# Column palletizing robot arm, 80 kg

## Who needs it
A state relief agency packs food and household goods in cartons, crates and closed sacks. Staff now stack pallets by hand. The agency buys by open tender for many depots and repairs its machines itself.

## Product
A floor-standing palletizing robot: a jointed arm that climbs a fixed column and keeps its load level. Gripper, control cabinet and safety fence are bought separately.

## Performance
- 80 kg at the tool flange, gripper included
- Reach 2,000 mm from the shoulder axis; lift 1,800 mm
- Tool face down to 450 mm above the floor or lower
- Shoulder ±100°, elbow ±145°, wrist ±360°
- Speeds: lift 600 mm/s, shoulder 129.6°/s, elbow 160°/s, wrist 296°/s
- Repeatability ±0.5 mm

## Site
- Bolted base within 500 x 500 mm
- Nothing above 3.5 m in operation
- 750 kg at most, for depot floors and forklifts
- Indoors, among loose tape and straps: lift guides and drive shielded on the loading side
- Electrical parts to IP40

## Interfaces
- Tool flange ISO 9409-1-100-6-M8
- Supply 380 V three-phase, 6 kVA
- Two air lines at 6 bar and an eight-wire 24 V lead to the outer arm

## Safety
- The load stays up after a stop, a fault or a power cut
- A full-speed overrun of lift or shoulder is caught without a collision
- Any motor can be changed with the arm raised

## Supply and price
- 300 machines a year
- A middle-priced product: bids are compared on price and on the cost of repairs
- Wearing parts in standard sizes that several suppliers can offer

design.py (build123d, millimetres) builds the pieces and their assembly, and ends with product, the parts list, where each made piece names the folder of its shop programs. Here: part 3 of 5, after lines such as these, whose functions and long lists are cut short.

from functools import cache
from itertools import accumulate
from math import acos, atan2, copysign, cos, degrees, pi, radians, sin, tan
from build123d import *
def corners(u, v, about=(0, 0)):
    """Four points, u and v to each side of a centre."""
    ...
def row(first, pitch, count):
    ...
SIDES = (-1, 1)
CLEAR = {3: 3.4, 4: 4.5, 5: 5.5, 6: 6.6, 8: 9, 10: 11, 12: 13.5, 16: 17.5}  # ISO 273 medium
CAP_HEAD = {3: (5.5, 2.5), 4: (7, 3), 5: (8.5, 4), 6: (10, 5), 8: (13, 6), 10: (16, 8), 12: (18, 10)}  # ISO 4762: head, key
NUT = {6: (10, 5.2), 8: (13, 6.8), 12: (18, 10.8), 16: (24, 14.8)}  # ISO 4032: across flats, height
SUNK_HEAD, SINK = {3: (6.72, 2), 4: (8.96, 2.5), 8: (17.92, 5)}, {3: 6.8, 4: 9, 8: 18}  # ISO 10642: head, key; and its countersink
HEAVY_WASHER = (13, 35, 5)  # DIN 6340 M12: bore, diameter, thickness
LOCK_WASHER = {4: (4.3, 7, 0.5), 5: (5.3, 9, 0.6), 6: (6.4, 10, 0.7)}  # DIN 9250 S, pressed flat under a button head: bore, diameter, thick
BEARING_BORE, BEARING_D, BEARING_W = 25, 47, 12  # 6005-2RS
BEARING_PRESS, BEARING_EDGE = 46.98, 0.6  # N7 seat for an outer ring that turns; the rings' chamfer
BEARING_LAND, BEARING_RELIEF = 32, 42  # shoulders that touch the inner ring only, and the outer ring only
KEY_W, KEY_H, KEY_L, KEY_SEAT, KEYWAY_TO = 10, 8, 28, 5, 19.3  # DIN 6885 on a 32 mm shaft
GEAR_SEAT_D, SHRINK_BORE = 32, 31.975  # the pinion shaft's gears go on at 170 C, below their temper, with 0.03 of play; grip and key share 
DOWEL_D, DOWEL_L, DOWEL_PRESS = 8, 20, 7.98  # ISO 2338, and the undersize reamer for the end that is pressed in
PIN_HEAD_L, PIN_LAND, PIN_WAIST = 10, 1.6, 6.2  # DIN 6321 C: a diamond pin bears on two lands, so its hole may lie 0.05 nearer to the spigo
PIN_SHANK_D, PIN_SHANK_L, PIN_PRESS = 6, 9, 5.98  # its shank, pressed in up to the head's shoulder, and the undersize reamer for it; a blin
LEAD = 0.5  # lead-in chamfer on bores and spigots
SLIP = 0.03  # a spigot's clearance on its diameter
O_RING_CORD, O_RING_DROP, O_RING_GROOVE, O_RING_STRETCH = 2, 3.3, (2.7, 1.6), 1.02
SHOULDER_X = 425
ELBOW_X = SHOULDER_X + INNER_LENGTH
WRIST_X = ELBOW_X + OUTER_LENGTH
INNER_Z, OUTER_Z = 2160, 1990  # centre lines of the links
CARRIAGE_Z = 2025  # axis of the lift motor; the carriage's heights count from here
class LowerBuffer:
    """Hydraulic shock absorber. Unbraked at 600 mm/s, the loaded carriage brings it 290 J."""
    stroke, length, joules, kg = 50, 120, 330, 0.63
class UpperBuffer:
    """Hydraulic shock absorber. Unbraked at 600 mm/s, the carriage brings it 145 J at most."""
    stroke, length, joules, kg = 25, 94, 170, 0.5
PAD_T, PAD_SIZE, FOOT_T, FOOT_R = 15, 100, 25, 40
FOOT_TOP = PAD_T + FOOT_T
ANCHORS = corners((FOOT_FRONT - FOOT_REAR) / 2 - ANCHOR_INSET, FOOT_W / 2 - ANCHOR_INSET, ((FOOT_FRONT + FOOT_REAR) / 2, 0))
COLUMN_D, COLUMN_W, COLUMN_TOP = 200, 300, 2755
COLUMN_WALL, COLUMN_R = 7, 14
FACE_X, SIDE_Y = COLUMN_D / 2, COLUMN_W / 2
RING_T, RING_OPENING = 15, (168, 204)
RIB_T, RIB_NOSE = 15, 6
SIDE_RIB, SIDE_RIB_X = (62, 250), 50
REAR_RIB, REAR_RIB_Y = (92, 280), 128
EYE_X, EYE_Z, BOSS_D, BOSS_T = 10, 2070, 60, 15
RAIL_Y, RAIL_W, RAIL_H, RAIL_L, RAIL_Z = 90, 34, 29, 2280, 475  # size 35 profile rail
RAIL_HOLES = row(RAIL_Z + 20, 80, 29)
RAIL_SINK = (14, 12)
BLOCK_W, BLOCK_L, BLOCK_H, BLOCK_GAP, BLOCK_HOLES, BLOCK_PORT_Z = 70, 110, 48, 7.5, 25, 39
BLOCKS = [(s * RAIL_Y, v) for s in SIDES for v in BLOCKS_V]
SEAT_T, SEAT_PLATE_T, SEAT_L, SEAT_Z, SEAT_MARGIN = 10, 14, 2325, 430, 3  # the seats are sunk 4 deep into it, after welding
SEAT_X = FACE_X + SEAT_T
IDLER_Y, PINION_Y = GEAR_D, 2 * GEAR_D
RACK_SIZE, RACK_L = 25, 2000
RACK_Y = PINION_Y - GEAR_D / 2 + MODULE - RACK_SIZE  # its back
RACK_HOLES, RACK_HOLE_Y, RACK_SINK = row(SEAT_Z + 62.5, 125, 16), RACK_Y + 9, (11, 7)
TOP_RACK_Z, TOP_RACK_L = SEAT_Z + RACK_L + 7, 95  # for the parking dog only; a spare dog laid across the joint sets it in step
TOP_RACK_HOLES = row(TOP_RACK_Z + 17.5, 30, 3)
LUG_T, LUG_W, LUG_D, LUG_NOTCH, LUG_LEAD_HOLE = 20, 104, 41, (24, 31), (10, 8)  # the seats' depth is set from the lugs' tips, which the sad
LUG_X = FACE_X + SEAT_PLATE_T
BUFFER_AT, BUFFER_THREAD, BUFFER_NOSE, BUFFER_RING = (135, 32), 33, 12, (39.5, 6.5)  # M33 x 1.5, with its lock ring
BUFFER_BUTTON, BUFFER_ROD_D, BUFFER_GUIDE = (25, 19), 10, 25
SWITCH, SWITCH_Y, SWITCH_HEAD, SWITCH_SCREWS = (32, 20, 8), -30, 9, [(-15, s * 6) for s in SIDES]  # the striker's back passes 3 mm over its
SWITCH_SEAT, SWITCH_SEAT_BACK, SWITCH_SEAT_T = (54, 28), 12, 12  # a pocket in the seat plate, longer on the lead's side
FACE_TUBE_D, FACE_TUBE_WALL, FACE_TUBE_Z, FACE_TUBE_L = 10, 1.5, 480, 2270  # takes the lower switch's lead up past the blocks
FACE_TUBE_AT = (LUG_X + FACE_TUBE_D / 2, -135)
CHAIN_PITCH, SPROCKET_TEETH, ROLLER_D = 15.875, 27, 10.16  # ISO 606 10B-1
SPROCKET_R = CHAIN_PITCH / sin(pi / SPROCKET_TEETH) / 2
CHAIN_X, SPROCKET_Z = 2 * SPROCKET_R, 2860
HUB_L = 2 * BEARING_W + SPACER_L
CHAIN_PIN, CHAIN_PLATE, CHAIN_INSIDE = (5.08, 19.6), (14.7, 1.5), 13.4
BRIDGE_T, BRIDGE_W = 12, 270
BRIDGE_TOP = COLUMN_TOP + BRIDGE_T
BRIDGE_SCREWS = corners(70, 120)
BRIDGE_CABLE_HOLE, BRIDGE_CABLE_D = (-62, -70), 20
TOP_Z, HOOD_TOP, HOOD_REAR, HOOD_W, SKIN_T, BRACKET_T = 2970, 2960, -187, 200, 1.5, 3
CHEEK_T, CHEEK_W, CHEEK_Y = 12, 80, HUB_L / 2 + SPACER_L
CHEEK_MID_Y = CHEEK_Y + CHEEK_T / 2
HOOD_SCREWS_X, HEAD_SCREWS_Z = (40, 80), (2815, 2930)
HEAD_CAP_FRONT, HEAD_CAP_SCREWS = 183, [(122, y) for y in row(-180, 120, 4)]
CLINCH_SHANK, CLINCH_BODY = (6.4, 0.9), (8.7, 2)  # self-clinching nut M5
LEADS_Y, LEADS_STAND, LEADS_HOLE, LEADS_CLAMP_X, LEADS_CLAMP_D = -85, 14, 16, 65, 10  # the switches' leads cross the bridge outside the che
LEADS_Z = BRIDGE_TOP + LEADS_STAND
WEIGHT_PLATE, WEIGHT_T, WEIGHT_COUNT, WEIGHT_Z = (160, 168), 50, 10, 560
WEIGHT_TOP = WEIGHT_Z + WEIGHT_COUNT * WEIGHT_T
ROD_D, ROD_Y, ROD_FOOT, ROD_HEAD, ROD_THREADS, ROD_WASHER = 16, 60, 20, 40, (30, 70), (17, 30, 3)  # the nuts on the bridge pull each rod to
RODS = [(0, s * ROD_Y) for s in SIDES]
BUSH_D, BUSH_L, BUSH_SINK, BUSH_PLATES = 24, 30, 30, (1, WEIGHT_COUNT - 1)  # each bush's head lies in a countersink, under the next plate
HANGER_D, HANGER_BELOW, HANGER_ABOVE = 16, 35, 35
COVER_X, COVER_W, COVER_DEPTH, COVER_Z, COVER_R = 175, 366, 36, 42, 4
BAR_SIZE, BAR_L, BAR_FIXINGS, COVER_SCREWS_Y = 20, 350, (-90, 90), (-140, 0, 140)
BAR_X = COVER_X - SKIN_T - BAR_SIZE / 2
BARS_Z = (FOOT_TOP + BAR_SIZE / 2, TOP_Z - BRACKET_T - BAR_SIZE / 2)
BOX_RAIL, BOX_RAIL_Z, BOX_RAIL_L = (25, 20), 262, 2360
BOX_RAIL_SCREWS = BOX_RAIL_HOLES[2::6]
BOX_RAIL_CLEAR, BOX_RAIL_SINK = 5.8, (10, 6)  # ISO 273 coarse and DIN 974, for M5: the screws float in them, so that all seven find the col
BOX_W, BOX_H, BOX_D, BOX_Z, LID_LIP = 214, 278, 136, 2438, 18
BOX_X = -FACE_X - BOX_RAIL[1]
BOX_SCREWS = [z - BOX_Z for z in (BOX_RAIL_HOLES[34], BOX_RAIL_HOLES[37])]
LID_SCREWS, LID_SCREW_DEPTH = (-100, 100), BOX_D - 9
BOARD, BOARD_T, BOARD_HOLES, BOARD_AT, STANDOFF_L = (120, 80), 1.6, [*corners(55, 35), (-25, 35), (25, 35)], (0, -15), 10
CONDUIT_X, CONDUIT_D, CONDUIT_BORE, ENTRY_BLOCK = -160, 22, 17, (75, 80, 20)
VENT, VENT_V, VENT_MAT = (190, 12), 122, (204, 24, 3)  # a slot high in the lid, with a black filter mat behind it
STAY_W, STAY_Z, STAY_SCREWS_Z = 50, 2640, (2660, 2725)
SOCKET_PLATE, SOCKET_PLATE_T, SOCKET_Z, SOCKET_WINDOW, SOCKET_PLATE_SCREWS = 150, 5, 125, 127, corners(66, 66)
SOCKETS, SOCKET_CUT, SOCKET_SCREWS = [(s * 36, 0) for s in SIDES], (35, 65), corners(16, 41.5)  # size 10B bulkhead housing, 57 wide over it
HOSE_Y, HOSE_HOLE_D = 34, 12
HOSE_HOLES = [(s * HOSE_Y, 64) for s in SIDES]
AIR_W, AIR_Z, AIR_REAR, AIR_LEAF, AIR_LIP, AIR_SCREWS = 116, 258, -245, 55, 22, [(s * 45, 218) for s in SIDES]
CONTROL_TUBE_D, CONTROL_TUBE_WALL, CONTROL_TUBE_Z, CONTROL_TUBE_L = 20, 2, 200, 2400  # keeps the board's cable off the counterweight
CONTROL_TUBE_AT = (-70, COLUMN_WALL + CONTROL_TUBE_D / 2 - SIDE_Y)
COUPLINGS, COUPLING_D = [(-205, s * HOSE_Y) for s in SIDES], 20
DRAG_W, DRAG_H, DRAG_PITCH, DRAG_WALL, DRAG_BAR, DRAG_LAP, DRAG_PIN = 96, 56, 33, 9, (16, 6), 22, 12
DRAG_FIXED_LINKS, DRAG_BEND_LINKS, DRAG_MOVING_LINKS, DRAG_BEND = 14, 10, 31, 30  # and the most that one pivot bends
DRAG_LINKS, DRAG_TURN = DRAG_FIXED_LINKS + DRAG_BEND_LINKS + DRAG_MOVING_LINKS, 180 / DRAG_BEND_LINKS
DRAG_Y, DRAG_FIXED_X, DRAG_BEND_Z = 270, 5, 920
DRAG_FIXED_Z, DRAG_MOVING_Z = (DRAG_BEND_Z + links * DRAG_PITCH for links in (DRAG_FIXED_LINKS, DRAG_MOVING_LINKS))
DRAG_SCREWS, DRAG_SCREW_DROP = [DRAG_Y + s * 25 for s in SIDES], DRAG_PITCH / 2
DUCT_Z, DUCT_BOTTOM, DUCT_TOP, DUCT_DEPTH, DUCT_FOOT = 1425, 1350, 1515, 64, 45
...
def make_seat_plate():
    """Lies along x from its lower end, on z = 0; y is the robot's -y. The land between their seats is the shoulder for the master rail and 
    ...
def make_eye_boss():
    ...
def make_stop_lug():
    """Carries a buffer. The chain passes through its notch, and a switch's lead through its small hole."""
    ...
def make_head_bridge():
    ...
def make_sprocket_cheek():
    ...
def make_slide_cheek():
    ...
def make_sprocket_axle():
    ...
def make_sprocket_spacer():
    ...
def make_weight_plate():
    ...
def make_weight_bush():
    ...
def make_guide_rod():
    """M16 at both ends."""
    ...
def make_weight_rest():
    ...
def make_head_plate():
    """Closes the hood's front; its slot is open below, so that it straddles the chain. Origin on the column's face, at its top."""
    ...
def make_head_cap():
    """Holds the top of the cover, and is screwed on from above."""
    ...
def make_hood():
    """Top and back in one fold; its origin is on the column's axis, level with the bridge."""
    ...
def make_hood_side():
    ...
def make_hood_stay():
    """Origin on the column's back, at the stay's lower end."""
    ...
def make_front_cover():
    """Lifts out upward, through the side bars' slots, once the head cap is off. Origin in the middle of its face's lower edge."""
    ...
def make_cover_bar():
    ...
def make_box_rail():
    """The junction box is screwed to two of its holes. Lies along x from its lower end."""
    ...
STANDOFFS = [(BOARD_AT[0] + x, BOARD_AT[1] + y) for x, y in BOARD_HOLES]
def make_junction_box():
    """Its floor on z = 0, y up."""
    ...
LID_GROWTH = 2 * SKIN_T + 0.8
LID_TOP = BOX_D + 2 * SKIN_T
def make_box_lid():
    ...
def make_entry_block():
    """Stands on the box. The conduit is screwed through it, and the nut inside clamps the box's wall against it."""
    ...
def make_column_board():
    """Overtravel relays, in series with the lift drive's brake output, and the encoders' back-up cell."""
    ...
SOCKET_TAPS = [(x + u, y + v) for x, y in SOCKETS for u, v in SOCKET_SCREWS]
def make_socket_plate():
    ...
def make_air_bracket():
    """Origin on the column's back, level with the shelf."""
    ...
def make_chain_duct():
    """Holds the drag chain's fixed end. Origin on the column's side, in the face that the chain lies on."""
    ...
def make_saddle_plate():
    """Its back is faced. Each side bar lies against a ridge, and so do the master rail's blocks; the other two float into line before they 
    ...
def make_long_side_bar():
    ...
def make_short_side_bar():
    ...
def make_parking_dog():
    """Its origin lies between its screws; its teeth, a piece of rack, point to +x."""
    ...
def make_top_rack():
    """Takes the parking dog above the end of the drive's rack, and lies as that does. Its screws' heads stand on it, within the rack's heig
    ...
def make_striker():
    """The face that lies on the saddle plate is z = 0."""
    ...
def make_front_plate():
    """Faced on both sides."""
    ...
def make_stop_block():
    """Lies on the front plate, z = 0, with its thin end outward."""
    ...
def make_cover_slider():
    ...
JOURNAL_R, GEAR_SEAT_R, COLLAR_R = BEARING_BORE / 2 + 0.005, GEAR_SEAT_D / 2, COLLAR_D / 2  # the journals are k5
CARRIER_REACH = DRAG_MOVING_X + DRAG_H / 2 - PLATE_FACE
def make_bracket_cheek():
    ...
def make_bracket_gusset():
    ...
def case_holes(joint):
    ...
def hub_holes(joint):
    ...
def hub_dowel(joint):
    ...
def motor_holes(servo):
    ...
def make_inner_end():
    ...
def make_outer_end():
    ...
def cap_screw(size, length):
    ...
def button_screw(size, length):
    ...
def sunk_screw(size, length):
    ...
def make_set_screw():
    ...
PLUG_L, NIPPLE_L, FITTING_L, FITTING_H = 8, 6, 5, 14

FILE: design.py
def make_grease_plug():
    """DIN 906; its taper is drawn straight."""
    with BuildPart() as part:
        revolve(half_section([(0, -PLUG_L), (5, -PLUG_L, 0.6), (5, 0), (0, 0)]))
        hexagon(5, -4, 0, Mode.SUBTRACT)
    return part.part


def make_grease_nipple():
    """DIN 3405 A, flush."""
    with BuildPart() as part:
        round_bar(6, -NIPPLE_L, 0)
        hexagon(7, 0, 3)
        sunk([(0, 0, 3)], 2, 5)
    return part.part


CONNECTOR_HEAD, CONNECTOR_THREAD, CONNECTOR_H = 5, 7, 18


def make_grease_connector():
    """Screwed into a wall from z = 0: a nipple goes into its head, and the line into its tail."""
    with BuildPart() as part:
        hexagon(13, -CONNECTOR_HEAD, 0)
        round_bar(10, 0, CONNECTOR_THREAD)
        round_bar(8.5, CONNECTOR_THREAD, CONNECTOR_H)
        drilled([(0, 0, -CONNECTOR_HEAD)], 6, NIPPLE_L + 2)
        Hole(1)
    return part.part


def make_grease_fitting():
    with BuildPart() as part:
        round_bar(6, -FITTING_L, 0)
        hexagon(10, 0, 4)
        round_bar(9, 4, FITTING_H)
        Hole(1)
    return part.part


def make_clinch_nut():
    with BuildPart() as part:
        round_bar(CLINCH_SHANK[0], -CLINCH_SHANK[1], 0)
        round_bar(CLINCH_BODY[0], 0, CLINCH_BODY[1])
        Hole(5 / 2)
    return part.part


@cache
def nut(size, flats=None, height=None):
    flats, height = (flats, height) if flats else NUT[size]
    with BuildPart() as part:
        hexagon(flats, 0, height)
        Hole(size / 2)
    return part.part


@cache
def sleeve(bore, d, z0, z1):
    """Washers, rings, pins and rods."""
    with BuildPart() as part:
        round_bar(d, z0, z1)
        if bore:
            Hole(bore / 2)
    return part.part


def make_tapping_screw():
    with BuildPart() as part:
        revolve(half_section([(0, -9.5), (0.35, -9.5), (1.75, -6.7), (1.75, 0), (3.3, 0), (3.3, 2.9, 1), (0, 2.9)]))
    return part.part


def make_dowel(length=DOWEL_L):
    with BuildPart() as part:
        revolve(half_section([(0, 0), (DOWEL_D / 2, 0, 0.8), (DOWEL_D / 2, length, 0.8), (0, length)]))
    return part.part


def make_diamond_pin():
    """Its shoulder is z = 0. The head bears only on its lands, toward +y and -y."""
    shank_r, head_r = PIN_SHANK_D / 2, (DOWEL_D - SLIP) / 2
    flank = [(PIN_LAND / 2, -head_r), (PIN_WAIST / 2, 0), (PIN_LAND / 2, head_r)]
    with BuildPart() as part:
        revolve(half_section([(0, -PIN_SHANK_L), (shank_r, -PIN_SHANK_L, 0.8), (shank_r, 0), (head_r, 0), (head_r, PIN_HEAD_L, 0.8), (0, PIN_HEAD_L)]))
        with BuildSketch():
            Circle(DOWEL_D)
            Polygon(*flank, *((-x, -y) for x, y in flank), align=None, mode=Mode.SUBTRACT)
        extrude(amount=PIN_HEAD_L, mode=Mode.SUBTRACT)
    return part.part


def make_pull_dowel():
    with BuildPart() as part:
        add(make_dowel(SIDE_DOWEL_L))
        drilled([(0, 0, SIDE_DOWEL_L)], 5, 8)  # M5, for the puller
    return part.part


def make_key():
    with BuildPart() as part:
        with BuildSketch():
            SlotOverall(KEY_L, KEY_W, rotation=90)
        extrude(amount=KEY_H)
    return part.part


def bearing_inner(bore, land, w):
    with BuildPart() as part:
        revolve(half_section([(bore / 2, 0, BEARING_EDGE), (land / 2, 0), (land / 2, w), (bore / 2, w, BEARING_EDGE)]))
    return part.part


def bearing_outer(land, relief, d, w):
    """With its balls and seals, which stand back from the faces."""
    r, face_r = land / 2 + 0.02, relief / 2 - 1
    with BuildPart() as part:
        revolve(half_section([(r, 0.3), (face_r, 0.3), (face_r, 0), (d / 2, 0, BEARING_EDGE), (d / 2, w, BEARING_EDGE), (face_r, w), (face_r, w - 0.3), (r, w - 0.3)]))
    return part.part


def make_eye_bolt():
    """Its ring swivels into line with the sling; drawn as one piece."""
    with BuildPart() as part:
        round_bar(50, 0, 14)
        round_bar(24, 0, -36)
        with Locations(near(0, 0, 46)):
            Torus(35, 10)
    return part.part


# ================================================================ bought: lift
def rail_section(gap=0.0):
    """Across y, standing on z = 0; the blocks' balls run in its waist."""
    w, h = RAIL_W / 2 + gap, RAIL_H + gap
    half = [(w, 0), (w, 8), (w - 4, 12 + gap), (w - 4, 17 - gap), (w, 21 - gap), (w, h - 3), (w - 3, h)]
    with BuildSketch(Plane.YZ) as sketch:
        Polygon(*half, *((-y, z) for y, z in half[::-1]), align=None)
    return sketch.sketch


def make_rail():
    with BuildPart() as part:
        extrude(rail_section(), RAIL_L)
        with Locations(*((z - RAIL_Z, 0, RAIL_H) for z in RAIL_HOLES)):
            CounterBoreHole(CLEAR[8] / 2, RAIL_SINK[0] / 2, RAIL_SINK[1], RAIL_H)
    return part.part


BLOCK_PORT = front(BLOCK_L / 2, 0, BLOCK_PORT_Z)


def make_guide_block():
    with BuildPart() as part:
        block((-40, 40), (-BLOCK_W / 2, BLOCK_W / 2), (BLOCK_GAP, BLOCK_H))
        block((-BLOCK_L / 2, BLOCK_L / 2), (1 - BLOCK_W / 2, BLOCK_W / 2 - 1), (BLOCK_GAP, BLOCK_H - 1))  # end caps and wipers
        extrude(rail_section(0.03), BLOCK_L, both=True, mode=Mode.SUBTRACT)
        drilled(on(BLOCK_H, corners(BLOCK_HOLES, BLOCK_HOLES)), 8, 12)
        drilled([BLOCK_PORT], 6, 7)
    return part.part


def make_rack():
    """Along x, its back on y = 0 and its teeth toward -y."""
    with BuildPart() as part:
        with BuildSketch():
            Polygon((0, 0), (0, -RACK_SIZE), *rack_teeth(SEAT_Z, RACK_L), (RACK_L, -RACK_SIZE), (RACK_L, 0), align=None)
        extrude(amount=RACK_SIZE)
        with Locations(*((z - SEAT_Z, RACK_Y - RACK_HOLE_Y, RACK_SIZE) for z in RACK_HOLES)):
            CounterBoreHole(CLEAR[6] / 2, RACK_SINK[0] / 2, RACK_SINK[1], RACK_SIZE)
    return part.part


def make_sprocket():
    with BuildPart() as part:
        with BuildSketch(Plane.XY.offset(HUB_L / 2)):
            Circle(SPROCKET_R + 4.5)
            with PolarLocations(SPROCKET_R, SPROCKET_TEETH):
                Circle(ROLLER_D / 2 + 0.1, mode=Mode.SUBTRACT)
                Polygon((-2.2, -4.6), (6, -8.4), (6, 8.4), (-2.2, 4.6), align=None, mode=Mode.SUBTRACT)
        extrude(amount=4.5, both=True)
        round_bar(66, 0, HUB_L)
        Hole(BEARING_RELIEF / 2)
        drilled([(0, 0, 0), (0, 0, HUB_L)], BEARING_PRESS, BEARING_W)
    return part.part


def chain_eye(z):
    """The flat eye that takes the chain's connecting link."""
    half = CHAIN_INSIDE / 2 - 0.1
    block((-8, 8), (-half, half), (z - 16, z + 8))
    drilled([near(0, 0, z)], CHAIN_PIN[0] + 0.04)


ANCHOR_L, ANCHOR_EYE, CLEVIS_EYE, CLEVIS_GRIP = 97, 80, 46, 24  # with the carriage at the very top, the connecting link stands 20 above the upper lug


def make_chain_anchor():
    with BuildPart() as part:
        round_bar(12, -ANCHOR_L, ANCHOR_EYE - 14)
        chain_eye(ANCHOR_EYE)
    return part.part


def make_chain_clevis():
    with BuildPart() as part:
        hexagon(24, 0, CLEVIS_EYE - 16)
        chain_eye(CLEVIS_EYE)
        drilled([(0, 0)], HANGER_D, CLEVIS_GRIP)
    return part.part


def link_plate(side):
    with BuildSketch(Plane.XZ.offset(side * CHAIN_INSIDE / 2)) as sketch:
        with Locations((0, CHAIN_PITCH / 2)):
            SlotCenterToCenter(CHAIN_PITCH, CHAIN_PLATE[0], rotation=90)
    extrude(sketch.sketch, side * CHAIN_PLATE[1])


def make_chain_link():
    """The connecting link, with one pin on z = 0."""
    with BuildPart() as part:
        link_plate(1)
        with Locations(near(), near(0, 0, CHAIN_PITCH)):
            Cylinder(CHAIN_PIN[0] / 2, CHAIN_PIN[1])
    return part.part


def make_chain_link_plate():
    """Pressed over the link's pins; its spring clip is left out."""
    with BuildPart() as part:
        link_plate(-1)
        drilled([near(), near(0, 0, CHAIN_PITCH)], CHAIN_PIN[0] - 0.02)
    return part.part


def buffer_body(buffer):
    """Its nose, z = 0, is the hard stop for the button."""
    with BuildPart() as part:
        revolve(half_section([(0, -buffer.length), (BUFFER_THREAD / 2, -buffer.length, 1), (BUFFER_THREAD / 2, 0, 1), (0, 0)]))
        drilled([(0, 0, 0)], BUFFER_ROD_D + 0.05, buffer.stroke + BUFFER_GUIDE + 1)
    return part.part


def buffer_rod(buffer):
    d, h = BUFFER_BUTTON
    with BuildPart() as part:
        revolve(half_section([(0, -BUFFER_GUIDE), (BUFFER_ROD_D / 2, -BUFFER_GUIDE), (BUFFER_ROD_D / 2, buffer.stroke), (d / 2, buffer.stroke), (d / 2, buffer.stroke + h, 1), (0, buffer.stroke + h)]))
    return part.part


def make_shoulder_stop():
    """A crash damper: its tube folds up at an even force, and it is renewed after a blow. Its foot is z = 0."""
    r = STOP_D / 2
    with BuildPart() as part:
        revolve(half_section([(0, -STOP_STUD), (STOP_STUD / 2, -STOP_STUD, 0.6), (STOP_STUD / 2, 0), (r, 0), (r, 6, 1), (r - 3, 6), (r - 3, STOP_L - 5), (r - 1, STOP_L - 5), (r - 1, STOP_L, 2), (0, STOP_L)]))
    return part.part


def make_overtravel_switch():
    """Lies on z = 0 and senses upward, above the origin; its lead leaves along -x."""
    length, w, h = SWITCH
    with BuildPart() as part:
        block((SWITCH_HEAD - length, SWITCH_HEAD), (-w / 2, w / 2), (0, h))
        sunk(on(h, SWITCH_SCREWS), CLEAR[3], SINK[3])
    return part.part


CARRIER_Z, INPUT_Z, GEARBOX_KEY_TOP = (8, 56), (70, 123), GEAR_SEAT_R + KEY_H - KEY_SEAT


def make_gearbox_case():
    """Its mounting face is z = 0."""
    r = (GEARBOX_SPIGOT - SLIP) / 2
    with BuildPart() as part:
        with BuildSketch():
            Rectangle(GEARBOX_FRAME, GEARBOX_FRAME)
            Circle(76, mode=Mode.INTERSECT)
        extrude(amount=GEARBOX_FLANGE_T)
        revolve(half_section([(0, -GEARBOX_SPIGOT_L), (r, -GEARBOX_SPIGOT_L, LEAD), (r, GEARBOX_FLANGE_T), (50, GEARBOX_FLANGE_T), (50, 26), (57, 30), (57, 68, 2), (50, 68), (50, 80), (60, 102),
                              (60, GEARBOX_L), (0, GEARBOX_L)]))
        with BuildSketch(Plane.XY.offset(GEARBOX_L)):
            Rectangle(Servo130.frame, Servo130.frame)
            Circle(Servo130.corner / 2, mode=Mode.INTERSECT)
        extrude(amount=-24)
        for d, z0, z1 in ((40.1, -GEARBOX_SPIGOT_L, CARRIER_Z[0]), (78.1, CARRIER_Z[0] - 0.03, CARRIER_Z[1] + 0.03), (14.1, CARRIER_Z[1], INPUT_Z[0]),
                          (45.1, INPUT_Z[0] - 0.03, INPUT_Z[1] + 0.03), (30, INPUT_Z[1], GEARBOX_L), (Servo130.spigot, GEARBOX_L - 5, GEARBOX_L)):
            round_bar(d, z0, z1, Mode.SUBTRACT)
        drilled(GEARBOX_HOLES, CLEAR[8], GEARBOX_FLANGE_T)
        drilled(on(GEARBOX_L, motor_holes(Servo130)), Servo130.screw, 22)
    return part.part


def make_gearbox_output():
    with BuildPart() as part:
        round_bar(GEAR_SEAT_D, -GEARBOX_SHAFT_L, -GEARBOX_SHOULDER)
        round_bar(40, -GEARBOX_SHOULDER, CARRIER_Z[0])
        round_bar(78, *CARRIER_Z)
        block((0, GEARBOX_KEY_TOP), (-KEY_W / 2, KEY_W / 2), row(5 - GEARBOX_SHAFT_L, GEARBOX_KEY_L, 2))
    return part.part


def shaft_seat(servo, flange_z):
    """The keyed bore that a motor's shaft goes into."""
    key_w, key_h = servo.key
    round_bar(servo.shaft, flange_z - servo.shaft_l, flange_z, Mode.SUBTRACT)
    block((0, servo.shaft / 2 + key_h + 0.3), (-key_w / 2, key_w / 2), (flange_z - servo.shaft_l, flange_z), Mode.SUBTRACT)


def make_gearbox_input():
    with BuildPart() as part:
        round_bar(45, *INPUT_Z)
        round_bar(14, CARRIER_Z[1] + 0.5, INPUT_Z[0])
        shaft_seat(Servo130, GEARBOX_L)
    return part.part


# ================================================================ bought: servo motors, the flange's face on z = 0 and the sockets toward -x
def motor_room(servo):
    return servo.flange + 10, servo.body - 8


def stator_span(servo):
    return motor_room(servo)[0] + 4, round(0.68 * servo.body)


def sockets(servo):
    """Where the power plug and the encoder plug sit."""
    cap = servo.cap_d or servo.frame
    return [rear(-width / 2 - servo.plug.neck, 0, z) for width, z in ((servo.frame, servo.power_z), (cap, servo.encoder_z))]


def motor_housing(servo):
    length, plug = servo.body + servo.cap_l, servo.plug
    with BuildPart() as part:
        with BuildSketch():
            Rectangle(servo.frame, servo.frame)
            Circle(servo.corner / 2, mode=Mode.INTERSECT)
        extrude(amount=servo.body if servo.cap_d else length)
        if servo.cap_d:
            round_bar(servo.cap_d, servo.body, length)
        else:  # the seam under the square encoder cover
            with BuildSketch(Plane.XY.offset(servo.body)):
                Circle(servo.corner)
                RectangleRounded(servo.frame - 3, servo.frame - 3, servo.frame / 4, mode=Mode.SUBTRACT)
            extrude(amount=6, mode=Mode.SUBTRACT)
        chamfer(part.faces().sort_by(Axis.Z)[-1].edges(), 2)
        with BuildSketch(Plane.XY.offset(servo.flange)):  # flutes for the screws
            with PolarLocations(servo.circle / 2 + servo.flute, 4, 45):
                SlotCenterToCenter(2 * servo.flute, 2 * servo.flute)
        extrude(amount=length, mode=Mode.SUBTRACT)
        if servo.ribs:
            with BuildSketch(Plane.XY.offset(servo.flange + 8)):
                with PolarLocations(servo.frame / 2, 4):
                    with Locations(*((0, y) for y in servo.ribs)):
                        Rectangle(4, 5)
            extrude(amount=servo.body - servo.flange - 8, mode=Mode.SUBTRACT)
        round_bar(servo.spigot - SLIP, -3, 0)
        with Locations(*sockets(servo)):
            Cylinder(plug.thread / 2 + 1, plug.neck + 2, align=HANG)
            Cylinder(plug.thread / 2, plug.engaged, align=BASE)
        round_bar(servo.shaft + 5.06, -3, servo.body + 2, Mode.SUBTRACT)
        round_bar(servo.stator[0], *motor_room(servo), Mode.SUBTRACT)
        round_bar(0.8 * (servo.cap_d or servo.frame), servo.body + 2, length - 4, Mode.SUBTRACT)
        drilled(motor_holes(servo), CLEAR[servo.screw], servo.flange)
    return part.part


def motor_stator(servo):
    return sleeve(servo.stator[1], servo.stator[0], *stator_span(servo))


def motor_brake(servo):
    return sleeve(servo.shaft + 6, servo.stator[0], stator_span(servo)[1] + 4, motor_room(servo)[1])


def motor_encoder(servo):
    return sleeve(9.5, 0.65 * (servo.cap_d or servo.frame), servo.body + 2, servo.body + 30)


def motor_rotor(servo):
    key_w, key_h = servo.key
    with BuildPart() as part:
        round_bar(servo.shaft, -servo.shaft_l, 0)
        round_bar(servo.shaft + 5, -3, servo.body)
        round_bar(servo.stator[1] - 1.5, motor_room(servo)[0] + 0.03, stator_span(servo)[1] + 3.97)
        round_bar(9, servo.body, servo.body + 26)
        block((0, servo.shaft / 2 + key_h), (-key_w / 2, key_w / 2), (3 - servo.shaft_l, -10))
        drilled([(0, 0, -servo.shaft_l)], servo.end_screw, 20)
    return part.part


@cache
def motor_plug(plug):
    """Its cable leaves along +x."""
    with BuildPart() as part:
        revolve(half_section([(0, plug.engaged), (plug.thread / 2, plug.engaged), (plug.thread / 2, 0), (plug.d / 2, 0), (plug.d / 2, plug.length, 2), (0, plug.length)]))
        with Locations(front(plug.thread / 2 + 0.5, 0, plug.length / 2)):
            Cylinder(plug.boot / 2, plug.reach - plug.thread / 2 - 0.5, align=BASE)
    return part.part


# ================================================================ bought: cycloidal reducers, the top of the case's flange on z = 0
def main_bearings(joint, gap):
    """The line between case and output, with the shoulders of the two angular-contact bearings."""
    r, low, high = joint.hub / 2 + gap, 10 - joint.neck + gap, joint.above - 10 - gap
    return [(r, low), (r - 8, low), (r - 8, high), (r, high)]


def reducer_case(joint):
    r, inside, groove_z = (joint.spigot - SLIP) / 2, joint.hub / 2 + 0.03, joint.above - O_RING_DROP
    (low, high), bottom = (groove_z + s * O_RING_GROOVE[0] / 2 for s in SIDES), joint.spigot / 2 - O_RING_GROOVE[1]
    with BuildPart() as part:
        revolve(half_section([(inside, joint.above), (r, joint.above, LEAD), (r, high), (bottom, high), (bottom, low), (r, low), (r, 0), (joint.d / 2, 0, LEAD), (joint.d / 2, -joint.flange, LEAD),
                              (r, -joint.flange), (r, -joint.neck, 1), (inside, -joint.neck), *main_bearings(joint, 0.03)]))
        drilled(case_holes(joint), CLEAR[joint.screw])
    return part.part


def grease_inlet(joint):
    """In the middle of the output: grease is pumped up through the gears, and leaves by the adapter's plug."""
    return down(0, 0, -joint.face - PILOT_L)


def reducer_output(joint):
    r, pilot, bore, top = joint.hub / 2, (joint.pilot - SLIP) / 2, joint.stem / 2 + 0.05, joint.above - 1
    with BuildPart() as part:
        revolve(half_section([(0, -joint.face - PILOT_L), (pilot, -joint.face - PILOT_L, LEAD), (pilot, -joint.face), (r, -joint.face, LEAD), *main_bearings(joint, 0),
                              (r, top), (bore, top, 1), (bore, -INPUT_REACH - 2), (0, -INPUT_REACH - 2)]))
        drilled(on(-joint.face, hub_holes(joint)), joint.hub_screw, 2 * joint.hub_screw)
        drilled(on(-joint.face, hub_dowel(joint)), DOWEL_D, PIN_HEAD_L + 1)
        drilled([grease_inlet(joint)], 6, NIPPLE_L + 2)
        Hole(2)
    return part.part


DRAW_WEB = 8


def draw_screw_z(joint):
    return joint.motor_z - joint.servo.shaft_l - DRAW_WEB


def reducer_input(joint):
    """The input gear, keyed and screwed to the motor's shaft."""
    motor, web = joint.motor_z - joint.z, draw_screw_z(joint) - joint.z
    with BuildPart() as part:
        revolve(half_section([(0, -INPUT_REACH), (joint.stem / 2, -INPUT_REACH, 1), (joint.stem / 2, web - 4), (joint.sleeve / 2, web - 4, 2), (joint.sleeve / 2, motor - 6), (0, motor - 6)]))
        shaft_seat(joint.servo, motor)
        Hole(CLEAR[joint.servo.end_screw] / 2)
        round_bar(CAP_HEAD[joint.servo.end_screw][0] + 1, -INPUT_REACH, web, Mode.SUBTRACT)
    return part.part


def o_ring_seat(joint):
    return joint.spigot - 2 * O_RING_GROOVE[1]


def o_ring(joint):
    """As it lies stretched in its groove."""
    with BuildPart() as part:
        Torus((o_ring_seat(joint) + O_RING_CORD) / 2, O_RING_CORD / 2)
    return part.part


def shaft_seal(shaft, d, w):
    """Its lip is toward the grease, and 0.8 smaller than the shaft; its back is z = 0."""
    r = shaft / 2
    with BuildPart() as part:
        revolve(half_section([(d / 2, 0), (d / 2, -w, LEAD), (d / 2 - 1.5, -w), (d / 2 - 1.5, -2), (r + 2.5, -2), (r + 2, 1 - w), (r - 0.4, 1.5 - w), (r + 0.8, 0)]))
    return part.part


# ================================================================ bought: cable ways and fittings
def drag_link(outer, end=False):
    """Its pivots lie at x = 0 and one pitch on, and it bends toward -z. An outer link has eyes, an inner link pins."""
    gap, half, (bar_w, bar_t) = 0.3, DRAG_H / 2, DRAG_BAR
    cut, lap = gap + half * tan(radians(DRAG_BEND / 2)), DRAG_WALL / 2
    own, other = (BASE, HANG) if outer else (HANG, BASE)
    with BuildPart() as part:
        with BuildSketch(Plane.XZ.offset(DRAG_W / 2)):
            Polygon((gap, half), (gap, 0), (cut, -half), (DRAG_PITCH - cut, -half), (DRAG_PITCH - gap, 0), (DRAG_PITCH - gap, half), align=None)
        extrude(amount=-DRAG_WALL)
        with Locations(*(near(x, lap - DRAG_W / 2) for x in (0, DRAG_PITCH)[:1 if end else 2])):
            Cylinder(DRAG_LAP / 2 + gap, lap, align=other, mode=Mode.SUBTRACT)
            Cylinder(DRAG_LAP / 2, lap, align=own)
            Cylinder(DRAG_PIN / 2 + 0.05 * outer, lap, align=BASE, mode=Mode.SUBTRACT if outer else Mode.ADD)
        mirror(about=Plane.XZ)
        with Locations(*((DRAG_PITCH / 2, 0, s * (half - bar_t / 2)) for s in SIDES)):
            Box(bar_w, DRAG_W - 2 * DRAG_WALL, bar_t)
        if end:
            drilled([(DRAG_SCREW_DROP, y - DRAG_Y, half) for y in DRAG_SCREWS], 5, bar_t + 1)  # M5 inserts
            for y in row(-30, 12, 6):  # the comb that the cables are tied to
                block(((DRAG_PITCH + bar_w) / 2, DRAG_PITCH + 6), (y - 3, y + 3), (half - bar_t, half - bar_t / 2))
    return part.part


def drag_bends(rolled=0):
    """The angle at each pivot, when the carriage has gone down by so many double pitches."""
    first = DRAG_FIXED_LINKS + rolled
    last = first + DRAG_BEND_LINKS
    return [DRAG_TURN * (first < i < last) + DRAG_TURN / 2 * (i in (first, last)) for i in range(DRAG_LINKS)]


def drag_places():
    """From the end link on the column to the end link on the carriage."""
    start = Location(Plane((DRAG_FIXED_X, DRAG_Y, DRAG_FIXED_Z), (0, 0, -1), (-1, 0, 0)))
    return list(accumulate(drag_bends()[1:], lambda at, bend: at * Pos(DRAG_PITCH, 0, 0) * Rot(0, bend, 0), initial=start))


def make_gland():
    """Stands on its washer, on z = 0; the conduit latches into its mouth."""
    height, mouth = GLAND_H - GLAND_WASHER_T, LOOP_D / 2 + 0.2
    with BuildPart() as part:
        revolve(half_section([(GLAND_BORE / 2, -GLAND_THREAD_L, 1), (GLAND_THREAD / 2, -GLAND_THREAD_L), (GLAND_THREAD / 2, 0), (GLAND_D / 2 - 2, 0), (GLAND_D / 2 - 2, 4), (GLAND_D / 2, 4),
                              (GLAND_D / 2, height, 1.5), (mouth, height, 2), (mouth, height - LOOP_GRIP - 1), (GLAND_BORE / 2, height - LOOP_GRIP - 1)]))
    return part.part


@cache
def grommet(hole, bore, wall):
    """The wall lies between z = -wall and 0."""
    r, lip = hole / 2, hole / 2 + 2.5
    with BuildPart() as part:
        revolve(half_section([(bore / 2, 2), (lip, 2, 1), (lip, 0), (r, 0), (r, -wall), (lip - 1, -wall), (r - 0.5, -wall - 2), (bore / 2, -wall - 2)]))
    return part.part


@cache
def cable_clamp(d, stand):
    with BuildPart() as part:
        with BuildSketch(Plane.XZ):
            with Locations((0, stand)):
                Circle(d / 2 + 2)
            Rectangle(16, stand - d / 2, align=(Align.CENTER, Align.MIN))
            with Locations((0, stand)):
                Circle(d / 2 + 0.1, mode=Mode.SUBTRACT)
        extrude(amount=7, both=True)
        block((-8, 8), (-CLAMP_TAB - 8, 0), (0, 2))
        drilled([(0, -CLAMP_TAB)], CLEAR[6], 2)
    return part.part


CONDUIT_L = BRIDGE_TOP - BOX_Z - BOX_H / 2


def make_conduit():
    """The underside of its upper fitting is z = 0."""
    r = CONDUIT_D / 2
    ribs = [p for z in row(-18, -16, 10) for p in ((r, z), (r - 1.7, z - 2), (r - 1.7, z - 6), (r, z - 8))]
    with BuildPart() as part:
        revolve(half_section([(CONDUIT_BORE / 2, 6), (r + 3, 6, 1), (r + 3, 0), (r, 0), *ribs, (r, -CONDUIT_L - 10), (CONDUIT_BORE / 2, -CONDUIT_L - 10)]))
    return part.part


def make_vent_mat():
    with BuildPart() as part:
        Box(*VENT_MAT, align=BASE)
    return part.part


SOCKET_BACK = 12

def make_base_socket():
    with BuildPart() as part:
        with BuildSketch():
            RectangleRounded(43, 93, 4)
        extrude(amount=4)
        with BuildSketch():
            RectangleRounded(43, 73, 4)
        extrude(amount=27)
        with BuildSketch():
            RectangleRounded(SOCKET_CUT[0] - 1, SOCKET_CUT[1] - 1, 3)
        extrude(amount=-SOCKET_BACK)
        block((-17, 17), (-32, 32), (19, 27), Mode.SUBTRACT)
        with Locations(*on(9, corners(25, 20))):  # the cheeks of its two locking levers
            Box(7, 24, 18, align=BASE)
        drilled(SOCKET_SCREWS, CLEAR[4])
    return part.part


COUPLING_TAIL = 24


def make_air_coupling():
    with BuildPart() as part:
        revolve(half_section([(0, -COUPLING_TAIL), (6, -COUPLING_TAIL), (6, -14), (COUPLING_D / 2, -14), (COUPLING_D / 2, 4), (13, 4), (13, 18), (16, 18, 1), (16, 42, 2), (6, 42), (6, 20), (0, 20)]))
        hexagon(30, 0, 10)
        Hole(2)
    return part.part


def make_tool_socket():
    with BuildPart() as part:
        revolve(half_section([(0, -10), (TOOL_SOCKET_D / 2, -10), (TOOL_SOCKET_D / 2, 0), (13, 0), (13, 5), (11, 5), (11, 17, 1), (7, 17), (7, 8), (0, 8)]))
    return part.part


def make_earth_lug():
    """Its lead leaves along +y."""
    with BuildPart() as part:
        round_bar(10, 0, 1)
        block((-3, 3), (0, 9), (0, 1))
        with Locations(far(0, 8, 3)):
            Cylinder(2.8, 8, align=BASE)
        Hole(5.3 / 2)
    return part.part


def make_air_fitting():
    with BuildPart() as part:
        round_bar(TOOL_AIR_D, -9, 12)
        hexagon(13, 0, 6)
        Hole(2)
    return part.part


# ================================================================ assembly
def carried(x, points, way=front):
    """Places on the carriage, in the plane x."""
    return [way(x, y, CARRIAGE_Z + v) for y, v in points]


def about(x, z, points, way=up):
    """Places round an upright axis."""
    return [way(x + u, v, z) for u, v in points]


def hub_pin(joint):
    """The place of the diamond pin that clocks a reducer's output; its lands bear round the axis."""
    (x, y), = hub_dowel(joint)
    return up(AXIS_X[joint] + x, y, joint.z - joint.face) * Rot(0, 0, degrees(atan2(y, x)))


def lock_washer(size):
    bore, d, t = LOCK_WASHER[size]
    return sleeve(bore, d, 0, t)


def on_lock_washer(size):
    return Pos(0, 0, LOCK_WASHER[size][2])


def plugs(motor, servo, turns=(-90, 180)):
    """At -90 a lead leaves toward the flange, at 180 to the side."""
    return [motor * at * Rot(0, 0, turn) for at, turn in zip(sockets(servo), turns)]


AXIS_X = {Shoulder: SHOULDER_X, Elbow: ELBOW_X, Wrist: WRIST_X}
LIFT_MOTOR_X = GEARBOX_X + GEARBOX_L
INNER_TOP, INNER_LOW, OUTER_TOP, OUTER_LOW = (z + s * LINK_H / 2 for z in (INNER_Z, OUTER_Z) for s in (1, -1))
STRIKER_TOP = CARRIAGE_Z + STRIKER_V + STRIKER[1] / 2
CLEVIS_Z = WEIGHT_TOP + NUT[HANGER_D][1]
BUFFERS = {"Lower": (LowerBuffer, up(*BUFFER_AT, LOWER_STOP_Z - BUFFER_BUTTON[1] - LowerBuffer.stroke)),
           "Upper": (UpperBuffer, down(*BUFFER_AT, UPPER_STOP_Z + BUFFER_BUTTON[1] + UpperBuffer.stroke))}  # each with the place of its nose
LUGS_Z = [(at * Pos(0, 0, -BUFFER_NOSE - LUG_T / 2)).position.Z for _, at in BUFFERS.values()]
SWITCHES = [upright(FACE_X + SWITCH_SEAT_T, SWITCH_Y, z) * Rot(0, 0, 90 - 90 * way) for z, way in SWITCH_ENDS]  # they sense level with the buffers' buttons
STOP_BLOCKS = [front(PLATE_FACE, s * STOP_Y, CARRIAGE_Z + STOP_V) * Rot(0, 0, 90 - 90 * s) for s in SIDES]
DOG_AT, GREASE_POINT = front(SIDE_BAR_X - DOG_T, INNER_LEG_Y, CARRIAGE_Z + DOG_V), up(SHOULDER_X + GREASE_POINT_X, 0, INNER_LOW)
BAR_CLAMPS = [far(x, CARRIAGE_W / 2, CARRIAGE_Z + BAR_CLAMP_TAP_V) for x in BAR_CLAMPS_X]  # each clamp's screw; its ring lies toward +y of that place
CHEEK_CLAMPS = [far(BRACKET_CHEEK_X + x, BRACKET_INSIDE / 2 + WALL_T, BRACKET_Z + z) * Rot(0, 0, turn) for (x, z), turn in zip([*CHEEK_ARM_TAPS, CHEEK_PAIR_TAP], (90, 90, -90))]
MOUNT_CLAMPS = [down(MOUNT_CLAMP_X, s * MOUNT_CLAMP_TAP_Y, CARRIAGE_Z - MOUNT_FRAME / 2) * Rot(0, 0, 90 + 90 * s) for s in SIDES]
ARM_CLAMPS, PAIR_CLAMPS = [BAR_CLAMPS[0], *CHEEK_CLAMPS[:2]], [BAR_CLAMPS[1], CHEEK_CLAMPS[2], *MOUNT_CLAMPS]
EARTH_AT = rear(FACE_X - COLUMN_WALL, 0, SOCKET_Z)
TOOL_PLATE_AT = up(ELBOW_X + TOOL_PLATE_X, 0, OUTER_TOP)
BOX_AT, SOCKETS_AT = rear(BOX_X, 0, BOX_Z), rear(-FACE_X, 0, SOCKET_Z)
LIFT_MOTOR_AT = front(LIFT_MOTOR_X, 0, CARRIAGE_Z)
SHOULDER_MOTOR_AT, ELBOW_MOTOR_AT, WRIST_MOTOR_AT = (up(x, 0, j.motor_z) for j, x in AXIS_X.items())
LIFT_PLUGS, SHOULDER_PLUGS = plugs(LIFT_MOTOR_AT, LiftServo, (0, 0)), plugs(SHOULDER_MOTOR_AT, Servo180)
ELBOW_PLUGS, WRIST_PLUGS = plugs(ELBOW_MOTOR_AT, ElbowServo), plugs(WRIST_MOTOR_AT, Servo80)

if __name__ == "__main__":
    half_turn = Rot(0, 0, 180)
    pinion_shaft = front(SHAFT_X, PINION_Y, CARRIAGE_Z) * half_turn
    drive_gear, idler, gearbox = front(GEAR_X, 0, CARRIAGE_Z), front(GEAR_X, IDLER_Y, CARRIAGE_Z), front(GEARBOX_X, 0, CARRIAGE_Z)
    sprocket = far(SPROCKET_R, -HUB_L / 2, SPROCKET_Z)
    sprocket_bearings = [sprocket * Pos(0, 0, z) for z in (0, HUB_L - BEARING_W)]
    pinion_bearings = [pinion_shaft * Pos(0, 0, z) for z in (0, SHAFT_L - BEARING_W)]
    shoulder, elbow, wrist = (up(x, 0, j.z) for j, x in AXIS_X.items())
    adapters = {j: up(x, 0, j.adapter_z) for j, x in AXIS_X.items()}
    lid = front(BOX_X - LID_TOP, 0, BOX_Z)
    dowel, gland, gland_nut, gland_washer = make_dowel(), make_gland(), nut(GLAND_THREAD, 41, 6), sleeve(GLAND_HOLE, GLAND_WASHER_D, 0, GLAND_WASHER_T)
    pad, side_rib, rear_rib, boss, lug, eye_bolt = make_foot_pad(), make_side_rib(), make_rear_rib(), make_eye_boss(), make_stop_lug(), make_eye_bolt()
    rail, guide_block, weight, bush, rod = make_rail(), make_guide_block(), make_weight_plate(), make_weight_bush(), make_guide_rod()
    spacer, bar, key, set_screw = make_sprocket_spacer(), make_cover_bar(), make_key(), make_set_screw()
    bracket_cheek, gusset, inner_end, outer_end = make_bracket_cheek(), make_bracket_gusset(), make_inner_end(), make_outer_end()
    switch, socket, coupling, fitting = make_overtravel_switch(), make_base_socket(), make_air_coupling(), make_air_fitting()
    drag, drag_inner, drag_outer, drag_end = drag_places(), drag_link(False), drag_link(True), drag_link(True, end=True)
    inner_ring, outer_ring = bearing_inner(BEARING_BORE, BEARING_LAND, BEARING_W), bearing_outer(BEARING_LAND, BEARING_RELIEF, BEARING_D, BEARING_W)
    stop_block, shoulder_stop, grease_plug, tapping_screw = make_stop_block(), make_shoulder_stop(), make_grease_plug(), make_tapping_screw()
    nipple, grease_fitting, clinch_nut = make_grease_nipple(), make_grease_fitting(), make_clinch_nut()
    chain_link, chain_link_plate = make_chain_link(), make_chain_link_plate()
    rest, slider, pull_dowel = make_weight_rest(), make_cover_slider(), make_pull_dowel()
    (_, lower_buffer), (_, upper_buffer) = BUFFERS.values()
    guide_blocks = [at * Rot(0, 0, 180 * i) for i, at in enumerate(carried(SEAT_X, BLOCKS, upright))]  # their grease ports look at each other
    bar_ports = [way(GREASE_X, s * SIDE_BAR_INNER, CARRIAGE_Z + v) for s, way in zip(SIDES, (far, near)) for v in GREASE_ROWS]
    on_washer, diamond_pin, quarter_turn = Pos(0, 0, GLAND_WASHER_T), make_diamond_pin(), Rot(0, 0, 90)
    # The screws through thin sheet stretch too little to stay tight by themselves, so each stands on a lock washer.
    head_plate_screws = [front(FACE_X + BRACKET_T, s * CHEEK_MID_Y, z) for s in SIDES for z in HEAD_SCREWS_Z]
    hood_screws = [up(x, s * CHEEK_MID_Y, HOOD_TOP) for x in HOOD_SCREWS_X for s in SIDES]
    stay_screws = [rear(-FACE_X - BRACKET_T, 0, z) for z in STAY_SCREWS_Z]
    cover_screws = [front(COVER_X, y, z) for y in COVER_SCREWS_Y for z in BARS_Z]
    box_screws = [BOX_AT * Pos(0, v, SKIN_T) for v in BOX_SCREWS]
    air_bracket_screws = [rear(-FACE_X - BRACKET_T, y, z) for y, z in AIR_SCREWS]
    duct_screws = [far(x, SIDE_Y + BRACKET_T, z) for x, z in DUCT_SCREWS]
    carrier_screws = carried(PLATE_FACE + BRACKET_T, CARRIER_SCREWS)
    post_screws = [front(BRACKET_FRONT + POST_T, y, BRACKET_Z + z) for y, z in POST_SCREWS]
    tool_plate_screws = [TOOL_PLATE_AT * Pos(*at, BRACKET_T) for at in TOOL_PLATE_SCREWS]

    assembly = Compound(children=[
        up(0, 0, FOOT_TOP) * make_column(),  # Column-1
        up(0, 0, PAD_T) * make_foot_plate(),  # Foot plate-1
        *[up(x, y) * Rot(0, 0, 90 * i) * pad for i, (x, y) in enumerate(ANCHORS)],  # Foot pad
        *[Rot(0, 0, turn) * front(x - RIB_T / 2, SIDE_Y, FOOT_TOP) * side_rib for turn in (0, 180) for x in (-SIDE_RIB_X, SIDE_RIB_X)],  # Side rib
        *[far(-FACE_X, s * REAR_RIB_Y - RIB_T / 2, FOOT_TOP) * rear_rib for s in SIDES],  # Rear rib
        up(OUTLET[0], RISER_Y, RISER_Z) * make_riser_tube(),  # Riser tube-1
        up(*CONTROL_TUBE_AT, CONTROL_TUBE_Z) * make_control_tube(),  # Control tube-1
        up(*FACE_TUBE_AT, FACE_TUBE_Z) * make_face_tube(),  # Face tube-1
        up(0, 0, COLUMN_TOP - RING_T) * make_head_ring(),  # Head ring-1
        upright(FACE_X, 0, SEAT_Z) * make_seat_plate(),  # Seat plate-1
        *[way(EYE_X, s * SIDE_Y, EYE_Z) * boss for s, way in zip(SIDES, (near, far))],  # Eye boss
        *[way(EYE_X, s * (SIDE_Y + BOSS_T), EYE_Z) * eye_bolt for s, way in zip(SIDES, (near, far))],  # Eye bolt
        *[up(LUG_X, 0, z - LUG_T / 2) * lug for z in LUGS_Z],  # Stop lug
        lower_buffer * buffer_body(LowerBuffer),  # Lower buffer-1
        lower_buffer * buffer_rod(LowerBuffer),  # Lower buffer rod-1
        upper_buffer * buffer_body(UpperBuffer),  # Upper buffer-1
        upper_buffer * buffer_rod(UpperBuffer),  # Upper buffer rod-1
        *[at * down(0, 0, -BUFFER_NOSE - LUG_T) * sleeve(BUFFER_THREAD, BUFFER_RING[0], 0, BUFFER_RING[1]) for _, at in BUFFERS.values()],  # Buffer ring
        *[at * switch for at in SWITCHES],  # Overtravel switch
        *[at * Pos(*hole, SWITCH[2]) * sunk_screw(3, 16) for at in SWITCHES for hole in SWITCH_SCREWS],  # Switch screw
        *[upright(SEAT_X, s * RAIL_Y, RAIL_Z) * rail for s in SIDES],  # Rail
        *[front(SEAT_X + RAIL_H - RAIL_SINK[1], s * RAIL_Y, z) * cap_screw(8, 25) for s in SIDES for z in RAIL_HOLES],  # Rail screw
        upright(SEAT_X, RACK_Y, SEAT_Z) * make_rack(),  # Rack-1
        upright(SEAT_X, RACK_Y, TOP_RACK_Z) * make_top_rack(),  # Top rack-1
        *[front(SEAT_X + RACK_SIZE - RACK_SINK[1], RACK_HOLE_Y, z) * cap_screw(6, 25) for z in RACK_HOLES + TOP_RACK_HOLES],  # Rack screw

        *[up(0, 0, z) * weight for z in row(WEIGHT_Z, WEIGHT_T, WEIGHT_COUNT)],  # Weight plate
        *[down(0, s * ROD_Y, WEIGHT_Z + n * WEIGHT_T) * bush for n in BUSH_PLATES for s in SIDES],  # Weight bush
        up(0, 0, WEIGHT_TOP + HANGER_ABOVE) * sleeve(0, HANGER_D, 0, WEIGHT_Z - HANGER_BELOW - WEIGHT_TOP - HANGER_ABOVE),  # Hanger rod-1
        *[at * nut(HANGER_D) for at in (up(0, 0, WEIGHT_TOP), down(0, 0, WEIGHT_Z), down(0, 0, WEIGHT_Z - NUT[HANGER_D][1]))],  # Hanger nut
        up(0, 0, CLEVIS_Z) * make_chain_clevis(),  # Chain clevis-1
        up(0, 0, CLEVIS_Z + CLEVIS_EYE) * chain_link,  # Clevis link-1
        up(0, 0, CLEVIS_Z + CLEVIS_EYE) * chain_link_plate,  # Clevis link plate-1
        *[at * rod for at in about(0, FOOT_TOP - ROD_FOOT, RODS)],  # Guide rod
        *[at * rest for at in about(0, FOOT_TOP, RODS)],  # Weight rest
        up(0, 0, COLUMN_TOP) * make_head_bridge(),  # Head bridge-1
        *[at * cap_screw(8, 25) for at in about(0, BRIDGE_TOP, BRIDGE_SCREWS)],  # Bridge screw
        *[at * sleeve(*ROD_WASHER[:2], 0, ROD_WASHER[2]) for at in about(0, BRIDGE_TOP, RODS)],  # Rod washer
        *[at * nut(ROD_D) for z in row(BRIDGE_TOP + ROD_WASHER[2], NUT[ROD_D][1], 2) for at in about(0, z, RODS)],  # Rod nut
        up(LEADS_CLAMP_X, LEADS_Y, BRIDGE_TOP) * Rot(0, 0, -90) * cable_clamp(LEADS_CLAMP_D, LEADS_STAND),  # Lead clamp-1
        up(LEADS_CLAMP_X - CLAMP_TAB, LEADS_Y, BRIDGE_TOP + 2) * button_screw(6, 12),  # Lead clamp screw-1
        near(0, CHEEK_Y + CHEEK_T, BRIDGE_TOP) * make_sprocket_cheek(),  # Sprocket cheek-1
        near(0, -CHEEK_Y, BRIDGE_TOP) * make_slide_cheek(),  # Slide cheek-1
        sprocket * make_sprocket(),  # Sprocket-1
        *[at * outer_ring for at in sprocket_bearings],  # Sprocket bearing outer
        *[at * inner_ring for at in sprocket_bearings],  # Sprocket bearing inner
        *[sprocket * Pos(0, 0, z) * spacer for z in (BEARING_W, HUB_L)],  # Sprocket spacer
        sprocket * make_sprocket_axle(),  # Sprocket axle-1
        far(SPROCKET_R, CHEEK_Y + CHEEK_T, SPROCKET_Z) * sleeve(*HEAVY_WASHER[:2], 0, HEAVY_WASHER[2]),  # Axle washer-1
        far(SPROCKET_R, CHEEK_Y + CHEEK_T + HEAVY_WASHER[2], SPROCKET_Z) * cap_screw(12, 30),  # Axle screw-1
        up(FACE_X, 0, COLUMN_TOP) * make_head_plate(),  # Head plate-1
        *[at * lock_washer(5) for at in head_plate_screws],  # Head plate lock washer
        *[at * on_lock_washer(5) * button_screw(5, 12) for at in head_plate_screws],  # Head plate screw
        front(FACE_X + BRACKET_T, LEADS_Y, LEADS_Z) * grommet(LEADS_HOLE, LEADS_CLAMP_D, BRACKET_T),  # Head grommet-1
        *[at * clinch_nut for at in about(0, TOP_Z - 2 * BRACKET_T, HEAD_CAP_SCREWS, down)],  # Head cap nut
        up(0, 0, TOP_Z - BRACKET_T) * make_head_cap(),  # Head cap-1
        *[at * button_screw(5, 10) for at in about(0, TOP_Z, HEAD_CAP_SCREWS)],  # Head cap screw
        up(0, 0, BRIDGE_TOP) * make_hood(),  # Hood-1
        *[near(0, s * (HOOD_W - SKIN_T) / 2 + SKIN_T / 2, BRIDGE_TOP) * make_hood_side() for s in SIDES],  # Hood side
        *[at * lock_washer(5) for at in hood_screws],  # Hood lock washer
        *[at * on_lock_washer(5) * button_screw(5, 10) for at in hood_screws],  # Hood screw
        up(-FACE_X, 0, STAY_Z) * make_hood_stay(),  # Hood stay-1
        *[at * lock_washer(5) for at in stay_screws],  # Stay lock washer
        *[at * on_lock_washer(5) * button_screw(5, 8) for at in stay_screws],  # Stay screw
        up(COVER_X, 0, COVER_Z) * make_front_cover(),  # Front cover-1
        *[up(BAR_X, 0, z) * bar for z in BARS_Z],  # Cover bar
        *[up(BAR_X, y, z) * button_screw(6, 30) for z in (FOOT_TOP + BAR_SIZE, TOP_Z) for y in BAR_FIXINGS],  # Bar screw
        *[down(BAR_X, y, BARS_Z[1] - BAR_SIZE / 2) * nut(6) for y in BAR_FIXINGS],  # Bar nut
        *[at * lock_washer(5) for at in cover_screws],  # Cover lock washer
        *[at * on_lock_washer(5) * button_screw(5, 12) for at in cover_screws],  # Cover screw

        upright_rear(-FACE_X, 0, BOX_RAIL_Z) * make_box_rail(),  # Box rail-1
        *[rear(BOX_X + BOX_RAIL_SINK[1], 0, z) * cap_screw(5, 20) for z in BOX_RAIL_SCREWS],  # Box rail screw
        BOX_AT * make_junction_box(),  # Junction box-1
        *[at * lock_washer(6) for at in box_screws],  # Box lock washer
        *[at * on_lock_washer(6) * button_screw(6, 12) for at in box_screws],  # Box screw
        *[BOX_AT * Pos(*at) * sleeve(3, 4.2, 0, STANDOFF_L) for at in STANDOFFS],  # Standoff
        BOX_AT * Pos(*BOARD_AT, STANDOFF_L) * make_column_board(),  # Column board-1
        *[BOX_AT * Pos(*at, STANDOFF_L + BOARD_T) * cap_screw(3, 6) for at in STANDOFFS],  # Board screw
        lid * make_box_lid(),  # Box lid-1
        lid * Pos(0, VENT_V, SKIN_T) * make_vent_mat(),  # Vent mat-1
        *[way(BOX_X - LID_SCREW_DEPTH, s * (BOX_W + LID_GROWTH) / 2, BOX_Z + v) * tapping_screw for s, way in zip(SIDES, (near, far)) for v in LID_SCREWS],  # Lid screw
        up(CONDUIT_X, 0, BRIDGE_TOP - CONDUIT_L) * make_entry_block(),  # Entry block-1
        up(CONDUIT_X, 0, BRIDGE_TOP) * make_conduit(),  # Conduit-1
        down(CONDUIT_X, 0, BRIDGE_TOP - CONDUIT_L - SKIN_T) * nut(CONDUIT_D, 27, 5),  # Conduit nut-1
        up(*BRIDGE_CABLE_HOLE, BRIDGE_TOP) * grommet(BRIDGE_CABLE_D, 14, BRIDGE_T),  # Bridge grommet-1
        EARTH_AT * make_earth_lug(),  # Earth lug-1
        EARTH_AT * Pos(0, 0, 1) * button_screw(5, 6),  # Earth screw-1
        SOCKETS_AT * make_socket_plate(),  # Socket plate-1
        *[SOCKETS_AT * Pos(*at, SOCKET_PLATE_T) * button_screw(5, 10) for at in SOCKET_PLATE_SCREWS],  # Socket plate screw
        SOCKETS_AT * Pos(*SOCKETS[0], SOCKET_PLATE_T) * socket,  # Power socket-1
        SOCKETS_AT * Pos(*SOCKETS[1], SOCKET_PLATE_T) * socket,  # Signal socket-1
        *[SOCKETS_AT * Pos(*at, SOCKET_PLATE_T + 4) * cap_screw(4, 8) for at in SOCKET_TAPS],  # Socket screw
        *[SOCKETS_AT * Pos(*at, SOCKET_PLATE_T) * grommet(HOSE_HOLE_D, 7, SOCKET_PLATE_T + COLUMN_WALL) for at in HOSE_HOLES],  # Hose grommet
        up(-FACE_X, 0, AIR_Z) * make_air_bracket(),  # Air bracket-1
        *[at * lock_washer(5) for at in air_bracket_screws],  # Air bracket lock washer

        *[at * on_lock_washer(5) * button_screw(5, 8) for at in air_bracket_screws],  # Air bracket screw
        *[up(x, y, AIR_Z) * coupling for x, y in COUPLINGS],  # Air coupling
        *[down(x, y, AIR_Z - BRACKET_T) * nut(COUPLING_D, 24, 5) for x, y in COUPLINGS],  # Coupling nut
        far(OUTLET[0], SIDE_Y, OUTLET[1]) * grommet(OUTLET_D, OUTLET_D - 5, COLUMN_WALL),  # Outlet grommet-1
        up(DUCT_X, SIDE_Y, DUCT_Z) * make_chain_duct(),  # Chain duct-1
        *[at * lock_washer(5) for at in duct_screws],  # Duct lock washer
        *[at * on_lock_washer(5) * button_screw(5, 8) for at in duct_screws],  # Duct screw
        *[at * drag_end for at in (drag[0] * Pos(DRAG_PITCH, 0, 0) * half_turn, drag[-1])],  # Drag end link
        *[at * drag_inner for at in drag[1:-1:2]],  # Drag inner link
        *[at * drag_outer for at in drag[2:-1:2]],  # Drag outer link
        *[rear(DUCT_X - BRACKET_T, y, DRAG_FIXED_Z - DRAG_SCREW_DROP) * button_screw(5, 8) for y in DRAG_SCREWS],  # Fixed end screw
        *[front(PLATE_FACE + CARRIER_REACH + BRACKET_T, y, DRAG_MOVING_Z - DRAG_SCREW_DROP) * button_screw(5, 8) for y in DRAG_SCREWS],  # Moving end screw

        *[at * guide_block for at in guide_blocks],  # Guide block
        *[at * BLOCK_PORT * grease_fitting for at in guide_blocks],  # Block fitting
        front(SADDLE_X, 0, CARRIAGE_Z) * make_saddle_plate(),  # Saddle plate-1
        *[at * cap_screw(8, 16) for at in carried(SADDLE_X + SADDLE_T - SADDLE_SINK[1], BLOCK_SCREWS)],  # Block screw
        *[at * cap_screw(8, 16) for at in carried(SADDLE_X + SADDLE_T - SADDLE_SINK[1], SADDLE_SCREWS)],  # Saddle screw
        front(SIDE_BAR_X, 0, CARRIAGE_Z) * make_long_side_bar(),  # Long side bar-1
        front(SIDE_BAR_X, 0, CARRIAGE_Z) * make_short_side_bar(),  # Short side bar-1
        *[at * grease_fitting for at in bar_ports],  # Bar fitting
        *[at * nipple for at in carried(SIDE_BAR_X, [(s * INNER_LEG_Y, v) for s in SIDES for v in GREASE_ROWS], rear)],  # Guide nipple
        DOG_AT * make_parking_dog(),  # Parking dog-1
        *[DOG_AT * down(0, v) * sleeve(*DOG_WASHER[:2], 0, DOG_WASHER[2]) for v in DOG_SCREWS],  # Dog washer
        *[DOG_AT * down(0, v, -DOG_WASHER[2]) * cap_screw(8, 20) for v in DOG_SCREWS],  # Dog screw
        front(SADDLE_X, 0, CARRIAGE_Z + STRIKER_V) * make_striker(),  # Striker-1
        up(CHAIN_X, 0, STRIKER_TOP) * make_chain_anchor(),  # Chain anchor-1
        up(CHAIN_X, 0, STRIKER_TOP + ANCHOR_EYE) * chain_link,  # Anchor link-1
        up(CHAIN_X, 0, STRIKER_TOP + ANCHOR_EYE) * chain_link_plate,  # Anchor link plate-1
        *[at * nut(12) for at in (up(CHAIN_X, 0, STRIKER_TOP), *(down(CHAIN_X, 0, z) for z in row(STRIKER_TOP - STRIKER[1], -NUT[12][1], 2)))],  # Anchor nut
        front(PLATE_X, 0, CARRIAGE_Z) * make_front_plate(),  # Front plate-1
        *[at * cap_screw(8, 45) for at in carried(PLATE_FACE, SIDE_SCREWS)],  # Side screw
